**Clear display case for eight toy cars**

**Who needs it, and why**
- Collectors of 1:64 toy cars want them in view on a desk or shelf, free of dust and easy to take out.
- The case is sold empty. We plan 100,000 a year.

**What it holds**
- Eight cars, each up to 75 mm long, 30 mm wide, 25 mm high and 60 g. They stand on their wheels, all in view from the front.
- At least 10 mm of finger room above each car and along its length.
- No visible sag under a car: 0.5 mm at most.

**Size and mass**
- At most 220 mm wide, 190 mm high and 50 mm deep, over everything that sticks out.
- At most 300 g empty.

**Use**
- The front stays attached when open, uncovers all eight cars at once, and can rest out of the way beside the case.
- It opens with 3 to 15 N from one finger.
- A child may pull it open by a corner instead. Nothing may break.
- The empty case stands by itself with the front open in any position.
- Full cases stack three high, cannot slide off each other, and open without being unstacked.
- It lasts 1,000 openings.

**Environment**
- Heated rooms and household dust. With the front shut, no gap to the inside is wider than 1 mm. It need not be watertight.
- Glass-clear, with no tint or haze.
- No formal standard sets its sizes.

**Who makes it**
- We are a plastic housewares maker. We mould, cut, bend, bond, weld and print plastics, and have an assembly line with small presses. Suppliers deliver moulds, magnets, springs, fasteners, foam, and turned, stamped and wire parts.

# The design

**Eight cars in a shallow box**

The envelope settles the grid. One column of eight needs 8 × 25 = 200 mm of height for the cars alone, against 190 mm. Three columns need 3 × 75 = 225 mm of width, against 220 mm. Parked nose out, a 75 mm car does not fit in 50 mm of depth. That leaves two columns of four rows, with the cars side-on.

The cells are 91.2 × 39.9 mm at the mouth and 39.8 mm deep. They narrow by 0.7 mm toward the back, which leaves at least 14 mm above and along the car. The floor rises toward the back by half a degree, across the wheels, so a car does not roll.

**Moulded, not built from sheet**

A case of bonded sheet needs a back, four walls, three shelves and a divider, all cut, polished and glued. At 100,000 a year I mould these as one body, and the front as a second piece.

Both are crystal polystyrene: glass-clear, 1.05 g/cm³, about 3,100 MPa stiff and 50 MPa strong. PMMA scratches less, but the same walls would weigh 258 × 1.19 / 1.05 = 292 g. It also flows less readily into a thin pane whose corners lie 125 mm from a central gate. Polystyrene is brittle and crazes under lasting stress, which shapes both hinge and latch.

**A front that swings sideways**

A lift-off cover is a loose piece. A pane that slides up is blocked by the case above, and a pair of sliding panes covers half the cars. So one door hangs on an upright axis at the left, where its weight does not swing it.

The axis lies in the seam, 4.5 mm outside the wall. The door is 3 mm deep, so it can fold right back along the left wall, to about 272 degrees. At 180 degrees it rests beside the case. Feet 1 mm high lift it clear of the desk.

**Keeping an empty case on its feet**

This sets the pane's thickness. The body weighs 215 g, centred 27.4 mm behind the seam. The door weighs 43 g, centred 99 mm from its axis. The feet reach from 1 to 45 mm behind the seam.

- Door straight out: (215 × 27.4 − 43 × 99) / 258 = 6.3 mm, which is 5.3 mm inside the front edge of the feet.
- Door folded back: (215 × 27.4 + 43 × 99) / 258 = 39.3 mm, which is 5.7 mm inside the rear edge.

Feet that ended under the body, at 40 mm, would leave only 0.7 mm there, and a backward slope of half a degree would tip the case. So the rear feet reach 4 mm behind the back, and the seat and rim that take them 5 mm.

That takes a 1.2 mm pane. A 2 mm pane adds 27 g and tips the case forward. Walls of 3 mm would not right it, and would bring the case to about 315 g. The body's walls and back are 2.5 mm; at 2 mm the door straight out would leave only about 2 mm to the front edge of the feet.

**Hinges that don't stress the plastic**

A film hinge breaks in polystyrene. Moulded pegs would have to spring past lugs that are 5 mm thick and 4.5 mm long, which cannot give. So each of two hinges has a 9.5 mm knuckle on the door between two 5 mm lugs on the body, on a 2 mm stainless steel pin.

A press fit of only 0.05 mm would stretch a 2 mm bore by 2.5 %, and polystyrene breaks at about 1.6 %. The pin is therefore free in 2.15 mm bores. A 3.5 mm head holds it above and a 3 mm flare below, 0.2 mm clear of the lug.

The hinges are 109 mm apart. With the play of lugs and knuckles together, the free edge droops by 0.3 × 194 / 109 = 0.53 mm. The lip round the body's mouth has 15 degree flanks that lead the rim in by 0.55 mm, so at nominal sizes it just picks the door up. Bores 0.01 mm wider would undo that, so the lip needs more lead-in before release.

**A latch that opens before it breaks**

Magnets would be extra pieces in plain view. Instead, a tab on the door reaches back along the right wall, and its 6 mm hole snaps over a conical pip. The pip reaches 1.2 mm past the inner face of the unbent tab. At 0.75 mm the tab would lift at 2.9 N, and at less on a door moulded long, where the brief asks for 3 N.

The tab is 1 mm thick at the root and 11 mm long to the catching edge. On a rigid root it would strain by 1.5 × 1 × 1.2 / 11² = 1.5 % at every opening, close to the 1.6 % that breaks it. So the door's rim is left out over 32 mm there, and the pane bends too. I estimate that it takes 70 % of the travel, which leaves about 0.45 %.

Lifting the tab should take about 4.6 N. The pip's flank slopes at 30 degrees, so at a friction of 0.3 a straight pull frees it at 4.6 × 0.88 / 0.83 = 4.9 N. At 45 degrees that would be 4.6 × 1.3 / 0.7 = 8.5 N, and a corner would have to be pulled harder too. The hole's edge presses 0.2 mm into the flank and draws the door shut.

The gap in the rim weakens the pane against a pull at a corner. A rib inside the door, 1 mm thick and 7 mm high at the tab, bridges it. A 30 mm strip of bare pane has a second moment of 4 mm⁴; with the rib it has about 130 mm⁴. The shelves have slots for the rib, with 1 mm of play.

**Dust and stacking**

The door's rim closes on a ledge and overlaps the 1.3 mm lip with 0.2 mm of play. Where the rim is left out, a 0.5 mm slit remains between lip and pane.

Four L-shaped feet drop inside a 0.8 mm rim on the case below, with 0.2 mm of play on each side. Two full cases weigh 2 × (259 + 480) g, or 14.5 N, so each foot carries 3.6 N. It bears at most 14 mm from a side wall: 3.6 × 14 / (10 × 2.5² / 6) = 5 MPa in the top wall. The bottom wall of the lowest case carries all three, 5.4 N on each foot, which makes 7 MPa. Behind the back the seat is a ledge 1.7 mm thick; a rear foot that bears 4 mm out on it makes 3.6 × 4 / (10 × 1.7² / 6) = 3 MPa. These loads last, so a full stack is to be tested for crazing. Doors in a stack are 1 mm apart, so each opens on its own.

On the ledge stands a bracket, 24 mm wide and 12 mm high, with a hole for a 3.5 mm screw into the wall. It rises behind the back of the case above, so a stack is screwed on from the bottom up. There is 3 mm of room for the screw's head, which may be 2.5 mm high. The screw is turned in only until it touches, because a tight one would craze the bracket.

**What the moulds and the press ask for**

The body's eight cores draw out through the front, so cells and outside have 0.5 degree of draft and the walls stay even, except that the top one grows to 2.85 mm under the level stacking seat. Shelves and divider are 1.5 mm at the front edge and 2.2 mm at the back. The gate is on the back, where divider and middle shelf cross. Slides form the top rim, bracket, feet, lug bores and pip, and the back half of the mould cores the bracket's hole.

The door is gated on a small pad in the middle of the pane, and slides core its knuckles and the tab's hole. The pins are headed from wire with a hollow tail, then tumbled. Nothing else is bought in for the case, except the screw and wall plug for its bracket, which are to lie in the box with a leaflet and aren't in the model yet.

**Order of assembly**

1. Lay the door on the body from the front, knuckles between lugs, until the tab snaps. The lip holds it within 0.2 mm of its place, and a nudge lines up the bores.
2. Drop a pin into each hinge from above, back its head and flare the tail to a stop.
3. Check that the door swings freely and closes evenly.

**Check against the brief**

- Eight cars, 10 mm of finger room: met, at least 14 mm.
- Sag under 0.5 mm: met. With the back edge alone holding the shelf and 0.59 N at its front, it is 0.16 mm, or 0.32 mm if creep doubles it.
- Size: met, 198.8 × 182 × 49.3 mm over hinges, pip, feet, bracket, ledge and gate pad.
- Mass: met, 259 g.
- Front attached, all cars uncovered, rests beside the case: met.
- 3 to 15 N: to be tested, and missed by estimate on the longest doors. A straight pull needs about 4.9 N, and lifting the tab 4.6 N. On a door moulded 0.3 mm long the pip catches only 0.9 mm, so the tab lifts at 4.6 × 0.9 / 1.2 = 3.5 N, and a straight pull takes 3.7 N. The hinges' play takes another 0.15 mm, and the tab then lifts at 4.6 × 0.75 / 1.2 = 2.9 N. The catch must grow, and the corner pull be worked out anew. All are estimates to be tested, on the longest doors too. The other hand must steady the case, since a full one tips at 7.2 × 20 / 86 = 1.7 N; the client has yet to say whether that will do.
- Pulled open by a corner: to be tested. I estimate 14 to 38 MPa, depending on friction and moulded length, against a safe strength of about 42 MPa.
- Stands empty with the door anywhere: met, by 5.3 mm with the door straight out and 5.7 mm with it folded back. The centre of mass is about 86 mm up, so it takes a slope of 5.3 / 86, or 3.5 degrees, to tip it.
- Stacking three high: met for sliding, but for safe opening only with each case screwed to a wall. The rim stops sliding but does not hold a case down. Three full cases weigh 21.7 N, centred 20 mm behind the front of their feet, so 21.7 × 20 / 426 = 1 N at the top latch, 426 mm up, topples them if they stand free, perhaps onto a child. The bracket ties each case to the wall. A pull of 15 N on its screw, 6.4 mm above the middle of the ledge, makes 15 × 6.4 / (24 × 1.7² / 6) = 8 MPa there; this is to be tested. The leaflet is to say that cases may be stacked only when each is screwed on, but nothing stops a buyer from leaving the screws out. This stays open until the client decides whether a stack may depend on screws; if not, it needs a base deeper than 50 mm.
- Gaps under 1 mm: met, 0.5 mm at the tab.
- Heated rooms: met, polystyrene softens only at about 90 °C.
- Glass-clear: met by the material and polished moulds.
- 1,000 openings: to be tested.
- Moulds and pieces: not costed.

Two weak spots remain in the door. Nothing stops the tab from being bent too far; about 4 mm at its hole should break it. And if someone holds the body and forces the folded door past its stop, it bears only about 9 N. Before release the tab needs a stop, and the folded door a stronger one.

design.py (build123d, millimetres) builds the pieces and their assembly, and ends with product, the parts list, where each made piece names the folder of its shop programs. Its other words: bodies: what moves as one, the first standing still; joins: how the copies of a body hold; joints: a tree, each at 0 in the pose drawn; after: joints that move first; holds_by: the pair that keeps a setting, or hand, or load; stops: copies that meet at the end of a range; order: each copy with the way it comes from, and how far; show: about six seconds of the product at work; set: formed after fitting; limbs: a latch, tab or flap that bends as part of its piece; carries: the load of its use; yearly: how many are made in a year; spec: the ratings, loads, sizes and flows of such a product.

FILE: design.py
"""Clear display case for eight 1:64 toy cars: a moulded body and door on two steel pins."""
from math import radians, tan

from build123d import *


# Body and door have their origin in the middle of the seam between them.
WIDTH, HEIGHT = 189, 169
BODY_DEPTH, DOOR_DEPTH = 41, 3
WALL = 2.5  # the body's walls, and its back
PANE = 1.2  # the door is so light that the empty case stands with it open at any angle
CORNER_R, EDGE_R, ROOT_R = 5, 1, 0.4
DRAFT = 0.5
GATE_D, GATE_H = 4.5, 0.3  # gate pad in the middle of the door
EJECTOR_D, EJECTOR_H, EJECTOR_X = 3.5, 0.1, 91  # ejector pads inside the door, at the hinges

# Seam: the body's lip leads the door's rim in, holds it square and keeps dust out.
DOOR_RIM, DOOR_RIM_DRAFT = 1, 5
LIP_H, LIP_FLANK, LIP_PLAY = 1.3, 15, 0.2
LEDGE, RECESS = DOOR_RIM + LIP_PLAY, DOOR_DEPTH - PANE

COLUMNS, ROWS = 2, 4
SHELF = 1.5  # shelves and divider, at the front edge
CELL_R = 1
PITCH_X = (WIDTH - 2 * WALL + SHELF) / COLUMNS
PITCH_Z = (HEIGHT - 2 * WALL + SHELF) / ROWS

# Stacking: four L-shaped feet drop inside the rim on top of the case below.
HEEL = 5  # rim and seat reach so far behind the back, and the rear feet 1 mm less, lest the folded door tip the empty case
RIM_L, RIM_W, RIM_T, RIM_H = 178, BODY_DEPTH + HEEL, 0.8, 0.8
RIM_Y = RIM_W / 2
FOOT_LEG, FOOT_T, FOOT_H = 10, 2, 1
STACK_PLAY = 0.2
FEET_L, FEET_W = (size - 2 * (RIM_T + STACK_PLAY) for size in (RIM_L, RIM_W))
MID_Z = FOOT_H + HEIGHT / 2

# Wall bracket: it stands on the seat's rear edge, behind the back of the case above, and takes a 3.5 mm screw.
BRACKET_L, BRACKET_H, BRACKET_T = 24, 13, 2  # the lowest 1 mm is sunk in the seat
SCREW_HOLE, SCREW_Z = 4, 5.5  # height above the seat

# Hinges: a knuckle of the door between two lugs of the body, on a pin that is free in all three.
BARREL_D, BARREL_L, LUG_L = 6, 20, 5
HINGE_OUT, HINGE_PITCH = 4.5, 109
HINGE_X = -WIDTH / 2 - HINGE_OUT
HINGE_ZS = (HINGE_PITCH / 2, -HINGE_PITCH / 2)
END_PLAY = 0.5  # above each knuckle, which rests on the lug below it
KNUCKLE_L = BARREL_L - 2 * LUG_L - END_PLAY
KNUCKLE_ZS = [z - END_PLAY / 2 for z in HINGE_ZS]
PIN_D = 2
LUG_BORE = KNUCKLE_BORE = 2.15
HEAD_D, HEAD_H, HEAD_EDGE = 3.5, 0.6, 0.2  # the pin hangs by its head on the upper lug
HOLLOW_D, FLARE_D, FLARE_GAP = 1.4, 3, 0.2  # its hollow tail is flared at 45 degrees, clear of the lower lug
SWING = 272.5  # until the door meets the back edge of the left wall

# Latch: the hole in the door's tab snaps over a pip on the body's pad; a pull on the tab frees it.
# The door's rim is left out at the tab, so that the pane bends with it and takes 70 % of the travel:
# 4.6 N lift it over the pip, with a strain of 0.45 % at its root.
PAD_H, PAD_L, PAD_T = 15, 11, 0.7
TAB_H, TAB_L, TAB_R, TAB_TAPER, TAB_HOLE, HOLE_Y = 23, 15, 3, 2, 6, 6.25
TAB_T, TAB_END_T, TAB_ROOT_R = 1, 0.8, 0.8  # thickness at root and tip
TAB_FOOT, TAB_FOOT_R = 25, 1.5  # the tab stands on an ear of the pane, with round inside corners
TAB_PLAY, LEAD_IN = 0.2, 0.3
NOTCH_L, NOTCH_SLOPE = 32, 45
TAB_X = WIDTH / 2 + PAD_T + TAB_PLAY
TAB_ROOT, TAB_TIP = -RECESS, TAB_L - DOOR_DEPTH
CATCH, FLANK = 1.2, 30  # the pip's top above the unbent tab; slope of pip and lead-in
DRAW = 0.2  # the hole's edge presses so far into the pip's flank, and draws the door shut
CATCH_Y = HOLE_Y + TAB_HOLE / 2
CATCH_GAP = TAB_PLAY + (TAB_T - TAB_END_T) * (CATCH_Y - TAB_ROOT) / (TAB_TIP - TAB_ROOT)
PIP_D, PIP_H = 6.5, CATCH_GAP + CATCH
PIP_Y = CATCH_Y + DRAW + CATCH_GAP / tan(radians(FLANK)) - PIP_D / 2
TAB_LIFT = 7  # degrees that a fingernail bends tab and pane

# A rib inside the door carries a pull on a corner past the gap in the rim, until the latch lets go.
RIB_L, RIB_H, RIB_T, RIB_SLOPE = 158, 7, 1, 7
RIB_PLAY = 1  # to the right wall, and in the shelves' slots
RIB_X = WIDTH / 2 - WALL - RIB_PLAY - RIB_T / 2
LATCH_EJECTOR_X = RIB_X - EJECTOR_D  # the ejector pad at the latch stands beside the rib

# The toy cars that the case holds and is sold without
CAR_L, CAR_W, CAR_SILL, CAR_PAN = 70, 28, 5, 2
WHEEL_D, WHEEL_W, HUB_D, AXLE_D, WHEELBASE, TRACK = 12, 4, 9, 1.5, 39, 26
SPOKES, SPOKE_W, DISH_D, BOSS_D, DISH_DEPTH = 6, 0.8, 7.5, 4, 1
CAR_SHIFT, CAR_Y = -6, BODY_DEPTH / 2  # place in the cell
COUPE = [(-33, 16, 6), (-29, 24, 9), (-20, 28, 11), (-11, 27, 13), (-2, 26, 16),
         (8, 26, 16), (20, 28, 13), (29, 25, 11), (33, 18, 9)]
WAGON = [(-33, 16, 6), (-29, 24, 9), (-20, 28, 12), (-11, 27, 15), (-2, 27, 20),
         (8, 27, 21), (20, 28, 21), (29, 26, 19), (33, 22, 11)]

SLOPE = tan(radians(DRAFT))
SEAM = Plane((0, 0, 0), x_dir=(1, 0, 0), z_dir=(0, 1, 0))


def hinge_eye(bore, side):
    """Section of a lug (side 1, web behind the seam) or a knuckle (side -1, web in front of it)."""
    with BuildSketch() as eye:
        Circle(BARREL_D / 2)
        with Locations((0, side * BARREL_D / 4)):
            Rectangle(HINGE_OUT + WALL - ROOT_R, BARREL_D / 2, align=(Align.MIN, Align.CENTER))
        Circle(bore / 2, mode=Mode.SUBTRACT)
    return eye.sketch


def rim_notch():
    """Gap in the door's rim at the tab, seen along x. Its ends slope, so that they don't notch the pane."""
    with BuildSketch() as notch:
        Trapezoid(NOTCH_L, RECESS, NOTCH_SLOPE, rotation=90, align=(Align.CENTER, Align.MIN))
    return notch.sketch


def make_body():
    with BuildPart() as body:
        with BuildSketch(SEAM):
            RectangleRounded(WIDTH, HEIGHT, CORNER_R)
        extrude(amount=BODY_DEPTH, taper=DRAFT)
        fillet(faces().sort_by(Axis.Y)[-1].edges(), EDGE_R)

        # Lip
        with BuildSketch(Plane.XZ):
            RectangleRounded(WIDTH - 2 * LEDGE, HEIGHT - 2 * LEDGE, CORNER_R - LEDGE)
        extrude(amount=LIP_H, taper=LIP_FLANK)

        # Eight cells
        with BuildSketch(SEAM.offset(-LIP_H)):
            with GridLocations(PITCH_X, PITCH_Z, COLUMNS, ROWS):
                RectangleRounded(PITCH_X - SHELF, PITCH_Z - SHELF, CELL_R)
            RectangleRounded(WIDTH - 2 * WALL, HEIGHT - 2 * WALL, CORNER_R - WALL, mode=Mode.INTERSECT)
        extrude(amount=LIP_H + BODY_DEPTH - WALL, taper=DRAFT, mode=Mode.SUBTRACT)
        fillet(edges(Select.LAST).group_by(Axis.Y)[-1], ROOT_R)

        # Slots in the shelves for the door's rib
        with BuildSketch(SEAM.offset(-LIP_H)), Locations((RIB_X, 0)):
            Rectangle(RIB_T + 2 * RIB_PLAY, RIB_L)
        extrude(amount=LIP_H - RECESS + RIB_H + RIB_PLAY, taper=DRAFT, mode=Mode.SUBTRACT)

        # Stacking rim round a level seat
        top = Plane((0, RIM_Y, HEIGHT / 2))
        with BuildSketch(top.offset(RIM_H)):
            RectangleRounded(RIM_L, RIM_W, RIM_T + ROOT_R)
        extrude(amount=-WALL)
        with BuildSketch(top):
            RectangleRounded(RIM_L - 2 * RIM_T, RIM_W - 2 * RIM_T, ROOT_R)
        extrude(amount=RIM_H, mode=Mode.SUBTRACT)

        # Wall bracket
        with BuildSketch(Plane.XZ.offset(-RIM_W)), Locations((0, HEIGHT / 2 + SCREW_Z)):
            Rectangle(BRACKET_L, BRACKET_H)
            fillet(vertices().group_by(Axis.Y)[-1], CORNER_R)
            Circle(SCREW_HOLE / 2, mode=Mode.SUBTRACT)
        extrude(amount=BRACKET_T)

        # Feet, the rear ones with a solid heel behind the back
        with BuildSketch(Plane((0, RIM_Y, -MID_Z))):
            RectangleRounded(FEET_L, FEET_W, EDGE_R)
            with Locations((0, -HEEL / 2)):
                Rectangle(FEET_L - 2 * FOOT_T, FEET_W - 2 * FOOT_T - HEEL, mode=Mode.SUBTRACT)
            Rectangle(FEET_L - 2 * FOOT_LEG, FEET_W, mode=Mode.SUBTRACT)
            Rectangle(FEET_L, FEET_W - 2 * FOOT_LEG, mode=Mode.SUBTRACT)
        extrude(amount=FOOT_H + WALL - RIM_H)

        # Hinge lugs
        lug_zs = [z + end * (BARREL_L - LUG_L) / 2 for z in HINGE_ZS for end in (1, -1)]
        with BuildSketch(*[Plane((HINGE_X, 0, z)) for z in lug_zs]):
            add(hinge_eye(LUG_BORE, 1))
        extrude(amount=LUG_L / 2, both=True)
        fillet(edges(Select.LAST).filter_by(Axis.Z).group_by(Axis.Y)[-1].group_by(Axis.X)[-1], EDGE_R)

        # Latch pad and pip
        pad = Plane.YZ.offset(WIDTH / 2 + PAD_T)
        with BuildSketch(pad):
            Rectangle(PAD_L, PAD_H, align=(Align.MIN, Align.CENTER))
        extrude(amount=-WALL)
        with BuildSketch(pad), Locations((PIP_Y, 0)):
            Circle(PIP_D / 2)
        extrude(amount=PIP_H, taper=90 - FLANK)
    return body.part


def make_door():
    with BuildPart() as door:
        # Outline with the tab's foot, which the draft brings flush with the tab at its root
        with BuildSketch(Plane.XZ):
            RectangleRounded(WIDTH, HEIGHT, CORNER_R)
            Rectangle(TAB_X + TAB_T + RECESS * tan(radians(2 * DRAFT)), TAB_FOOT, align=(Align.MIN, Align.CENTER))
            fillet(vertices().sort_by_distance((WIDTH / 2, 0))[:2], TAB_FOOT_R)
        extrude(amount=DOOR_DEPTH, taper=2 * DRAFT)
        fillet(faces().sort_by(Axis.Y)[0].edges(), EDGE_R)

        # Hinge knuckles
        with BuildSketch(*[Plane((HINGE_X, 0, z)) for z in KNUCKLE_ZS]):
            add(hinge_eye(KNUCKLE_BORE, -1))
        extrude(amount=KNUCKLE_L / 2, both=True)

        # Hollowed to a pane with a rim
        with BuildSketch(Plane.XZ):
            RectangleRounded(WIDTH - 2 * DOOR_RIM, HEIGHT - 2 * DOOR_RIM, CORNER_R - DOOR_RIM)
        extrude(amount=RECESS, taper=DOOR_RIM_DRAFT, mode=Mode.SUBTRACT)
        fillet(edges(Select.LAST).group_by(Axis.Y)[0], ROOT_R)
        with BuildSketch(Plane.YZ):
            add(rim_notch())
        extrude(amount=WIDTH, mode=Mode.SUBTRACT)

        # Gate pad and ejector pads
        with BuildSketch(Plane.XZ.offset(DOOR_DEPTH)):
            Circle(GATE_D / 2)
        extrude(amount=GATE_H)
        with BuildSketch(Plane.XZ.offset(RECESS)):
            with Locations((LATCH_EJECTOR_X, 0), *[(-EJECTOR_X, z) for z in KNUCKLE_ZS]):
                Circle(EJECTOR_D / 2)
        extrude(amount=-EJECTOR_H)

        # Rib: its section with rounded roots, trimmed to run out toward the corners
        with BuildPart():
            with BuildSketch(Plane((RIB_X, -RECESS, 0))):
                Trapezoid(RIB_T, RIB_H, 90 - DRAFT, align=(Align.CENTER, Align.MIN))
                Rectangle(RIB_T + 2 * RIB_PLAY, PANE, align=(Align.CENTER, Align.MAX))
                fillet(vertices().sort_by_distance((0, 0))[:2], ROOT_R)
            extrude(amount=RIB_L / 2, both=True)
            with BuildSketch(Plane.YZ), Locations((-RECESS, 0)):
                Trapezoid(RIB_L, RIB_H, RIB_SLOPE, rotation=-90, align=(Align.CENTER, Align.MIN))
            extrude(amount=WIDTH, mode=Mode.INTERSECT)

        # Latch tab: its section, trimmed to a tapered outline with round roots and a hole
        with BuildPart():
            with BuildSketch():
                outer = TAB_X + TAB_T
                inner = outer - TAB_END_T
                Polygon((WIDTH / 2 - WALL, -DOOR_DEPTH), (outer, TAB_ROOT), (outer, TAB_TIP),
                        (inner + LEAD_IN, TAB_TIP), (inner, TAB_TIP - LEAD_IN / tan(radians(FLANK))),
                        (TAB_X, TAB_ROOT), (WIDTH / 2 - WALL, TAB_ROOT), align=None)
                fillet(vertices().sort_by_distance((TAB_X, TAB_ROOT))[0], TAB_ROOT_R)
            extrude(amount=TAB_FOOT / 2, both=True)
            with BuildSketch(Plane.YZ):
                taper = tan(radians(TAB_TAPER))
                outline = [(y, TAB_H / 2 - (y - TAB_ROOT) * taper) for y in (TAB_ROOT, TAB_TIP)]
                Polygon(*[(y, -z) for y, z in outline], *outline[::-1], align=None)
                with Locations((TAB_ROOT, 0)):
                    Rectangle(PANE, TAB_H + 2 * TAB_ROOT_R, align=(Align.MAX, Align.CENTER))
                fillet(vertices().sort_by_distance((TAB_ROOT, 0))[:2], TAB_ROOT_R)
                fillet(vertices().group_by(Axis.X)[-1], TAB_R)
                with Locations((HOLE_Y, 0)):
                    Circle(TAB_HOLE / 2, mode=Mode.SUBTRACT)
            extrude(amount=WIDTH, mode=Mode.INTERSECT)
    return door.part


def pin_profile(tail):
    """(radius, z) round half of the pin's section, from the hollow round the given tail to the head."""
    end, head, top = BARREL_L / 2, HEAD_D / 2, BARREL_L / 2 + HEAD_H
    return [(0, -end), (HOLLOW_D / 2, -end), *tail, (PIN_D / 2, end),
            (head, end), (head, top - HEAD_EDGE), (head - HEAD_EDGE, top), (0, top)]


def pin_flare():
    """The tail as set, from its inside to its outside."""
    root, spread, edge = -BARREL_L / 2 - FLARE_GAP, (FLARE_D - PIN_D) / 2, (PIN_D - HOLLOW_D) / 4
    return [(HOLLOW_D / 2, root), (FLARE_D / 2 - edge, root - spread - edge), (FLARE_D / 2, root - spread), (PIN_D / 2, root)]


def make_hinge_pin(tail=None):
    with BuildPart() as pin:
        with BuildSketch(Plane.XZ):
            Polygon(*pin_profile(tail or pin_flare()), align=None)
        revolve(axis=Axis.Z)
    return pin.part


def make_car_shell(sections):
    """Lofted through (x, width, height above the sill), with wheel arches."""
    with BuildPart() as shell:
        for x, width, height in sections:
            with BuildSketch(Plane.YZ.offset(x)), Locations((0, CAR_SILL)):
                Trapezoid(width, height, 78, align=(Align.CENTER, Align.MIN))
                fillet(vertices().group_by(Axis.Y)[-1], 0.45 * height)
        loft()
        with BuildSketch(Plane.XZ), Locations((0, WHEEL_D / 2)), GridLocations(WHEELBASE, 0, 2, 1):
            Circle(WHEEL_D / 2 + 1)
        extrude(amount=CAR_W, both=True, mode=Mode.SUBTRACT)
    return shell.part


def make_car_chassis():
    with BuildPart() as chassis:
        with BuildSketch(Plane.XY.offset(CAR_SILL)):
            RectangleRounded(CAR_L, CAR_W, CAR_W / 3)
        extrude(amount=-CAR_PAN)
        with Locations((0, 0, WHEEL_D / 2)), GridLocations(WHEELBASE, TRACK, 2, 2):
            Cylinder(WHEEL_D / 2, WHEEL_W, rotation=(90, 0, 0))
            Cylinder(HUB_D / 2, WHEEL_W, rotation=(90, 0, 0), mode=Mode.SUBTRACT)
    return chassis.part


def make_car_axle():
    with BuildPart() as axle:
        Cylinder(AXLE_D / 2, TRACK, rotation=(90, 0, 0))
        with GridLocations(0, TRACK, 1, 2):
            Cylinder(HUB_D / 2, WHEEL_W, rotation=(90, 0, 0))
        with BuildSketch(*[Plane.XZ.offset(side * (TRACK + WHEEL_W) / 2) for side in (-1, 1)]):
            Circle(DISH_D / 2)
            Circle(BOSS_D / 2, mode=Mode.SUBTRACT)
            with PolarLocations(DISH_D / 4, SPOKES):
                Rectangle(DISH_D / 2, SPOKE_W, mode=Mode.SUBTRACT)
        extrude(amount=DISH_DEPTH, both=True, mode=Mode.SUBTRACT)
    return axle.part


def car_place(cell):
    """On the floor of a cell, counted row by row from the bottom left."""
    row, column = divmod(cell, COLUMNS)
    x, z = (column - (COLUMNS - 1) / 2) * PITCH_X, FOOT_H + WALL + row * PITCH_Z
    return Location((x + CAR_SHIFT, CAR_Y, z + SLOPE * (LIP_H + CAR_Y)), (DRAFT, 0, 0))


if __name__ == "__main__":
    pin, coupe, chassis, axle = make_hinge_pin(), make_car_shell(COUPE), make_car_chassis(), make_car_axle()
    cells = [car_place(cell) for cell in range(COLUMNS * ROWS)]
    assembly = Compound(children=[
        Location((0, 0, MID_Z)) * make_body(),  # Body-1
        Location((0, 0, MID_Z)) * make_door(),  # Door-1
        *[Location((HINGE_X, 0, MID_Z + z)) * pin for z in HINGE_ZS],  # Hinge pin
        cells[0] * coupe,  # Purple car-1
        *[cells[i] * coupe for i in (1, 4, 7)],  # Red car
        cells[2] * make_car_shell(WAGON),  # Navy car-1
        *[cells[i] * coupe for i in (3, 6)],  # Blue car
        cells[5] * coupe,  # Black car-1
        *[cell * chassis for cell in cells],  # Car chassis
        *[cell * Pos(side * WHEELBASE / 2, 0, WHEEL_D / 2) * axle for cell in cells for side in (-1, 1)],  # Car axle
    ])

TOY = {"bought": "1:64 toy car", "prop": True}
PAINTS = {"Blue car": "#1f9ad0", "Red car": "#d5352b", "Black car": "#25252a",
          "Purple car": "#57295a", "Navy car": "#28284f"}
CARS = ["Purple car-1", "Red car-1", "Navy car-1", "Blue car-1", "Red car-2", "Black car-1", "Blue car-2", "Red car-3"]

product = {
    "name": "Clear display case for eight toy cars",
    "yearly": 100000,
    "pieces": {
        "Body": {"folder": "body", "material": "PS", "finish": "clear"},
        "Door": {"folder": "door", "material": "PS", "finish": "clear"},
        "Hinge pin": {"folder": "hinge_pin", "material": "stainless steel 304", "finish": "stainless steel", "set": True},
        **{name: {**TOY, "finish": f"{colour} paint", "grams": 24} for name, colour in PAINTS.items()},
        "Car chassis": {**TOY, "finish": "black plastic", "grams": 9},
        "Car axle": {**TOY, "finish": "white plastic", "grams": 1},
    },
    "bodies": {"case": ["Body-1"], "door": ["Door-1"]},
    "joins": [["Hinge pin-1", "Body-1", "stake"], ["Hinge pin-2", "Body-1", "stake"],
              *[[f"Car chassis-{n}", "Body-1", "rests"] for n in range(1, len(CARS) + 1)]],
    # The latch holds the shut door; the open door swings freely on its upright axis
    "joints": [{"name": "swing", "type": "hinge", "on": "case", "moves": "door", "at": [HINGE_X, 0, MID_Z],
                "axis": [0, 0, -1], "range": [0, SWING], "after": {"latch": TAB_LIFT}, "holds_by": ["Door-1", "Body-1"]}],
    "limbs": [{"name": "latch", "of": "Door-1", "at": [TAB_X + TAB_T / 2, TAB_ROOT, 0], "axis": [0, 0, -1], "range": [0, TAB_LIFT],
               "box": [[TAB_X - TAB_PLAY, TAB_ROOT, -TAB_H], [TAB_X + 2 * TAB_T, TAB_L, TAB_H]]}],
    "stops": [{"joint": "swing", "at": angle, "between": ["Door-1", "Body-1"]} for angle in (0, SWING)],
    "order": [
        {"put": ["Body-1"]},
        *[{"put": [car, f"Car chassis-{n}", f"Car axle-{2 * n - 1}", f"Car axle-{2 * n}"], "from": [0, -1, 0], "travel": BODY_DEPTH}
          for n, car in enumerate(CARS, 1)],
        {"put": ["Door-1"], "from": [0, -1, 0], "travel": 20},
        {"put": ["Hinge pin-1"], "from": [0, 0, 1], "travel": 25},
        {"put": ["Hinge pin-2"], "from": [0, 0, 1], "travel": 25},
    ],
    "carries": [{"on": ["Body-1"], "newtons": 20}],  # eight cars of 60 g, and two full cases on top
    "spec": {"size": [199, 49, 182]},
    "show": [
        {"move": {"latch": TAB_LIFT}, "seconds": 0.5},
        {"move": {"swing": 10}, "seconds": 0.4},
        {"move": {"swing": 150, "latch": 0}, "seconds": 2.2},
        {"move": {"swing": 10, "latch": TAB_LIFT}, "seconds": 2.2},
        {"move": {"swing": 0}, "seconds": 0.4},
        {"move": {"latch": 0}, "seconds": 0.3},
    ],
}
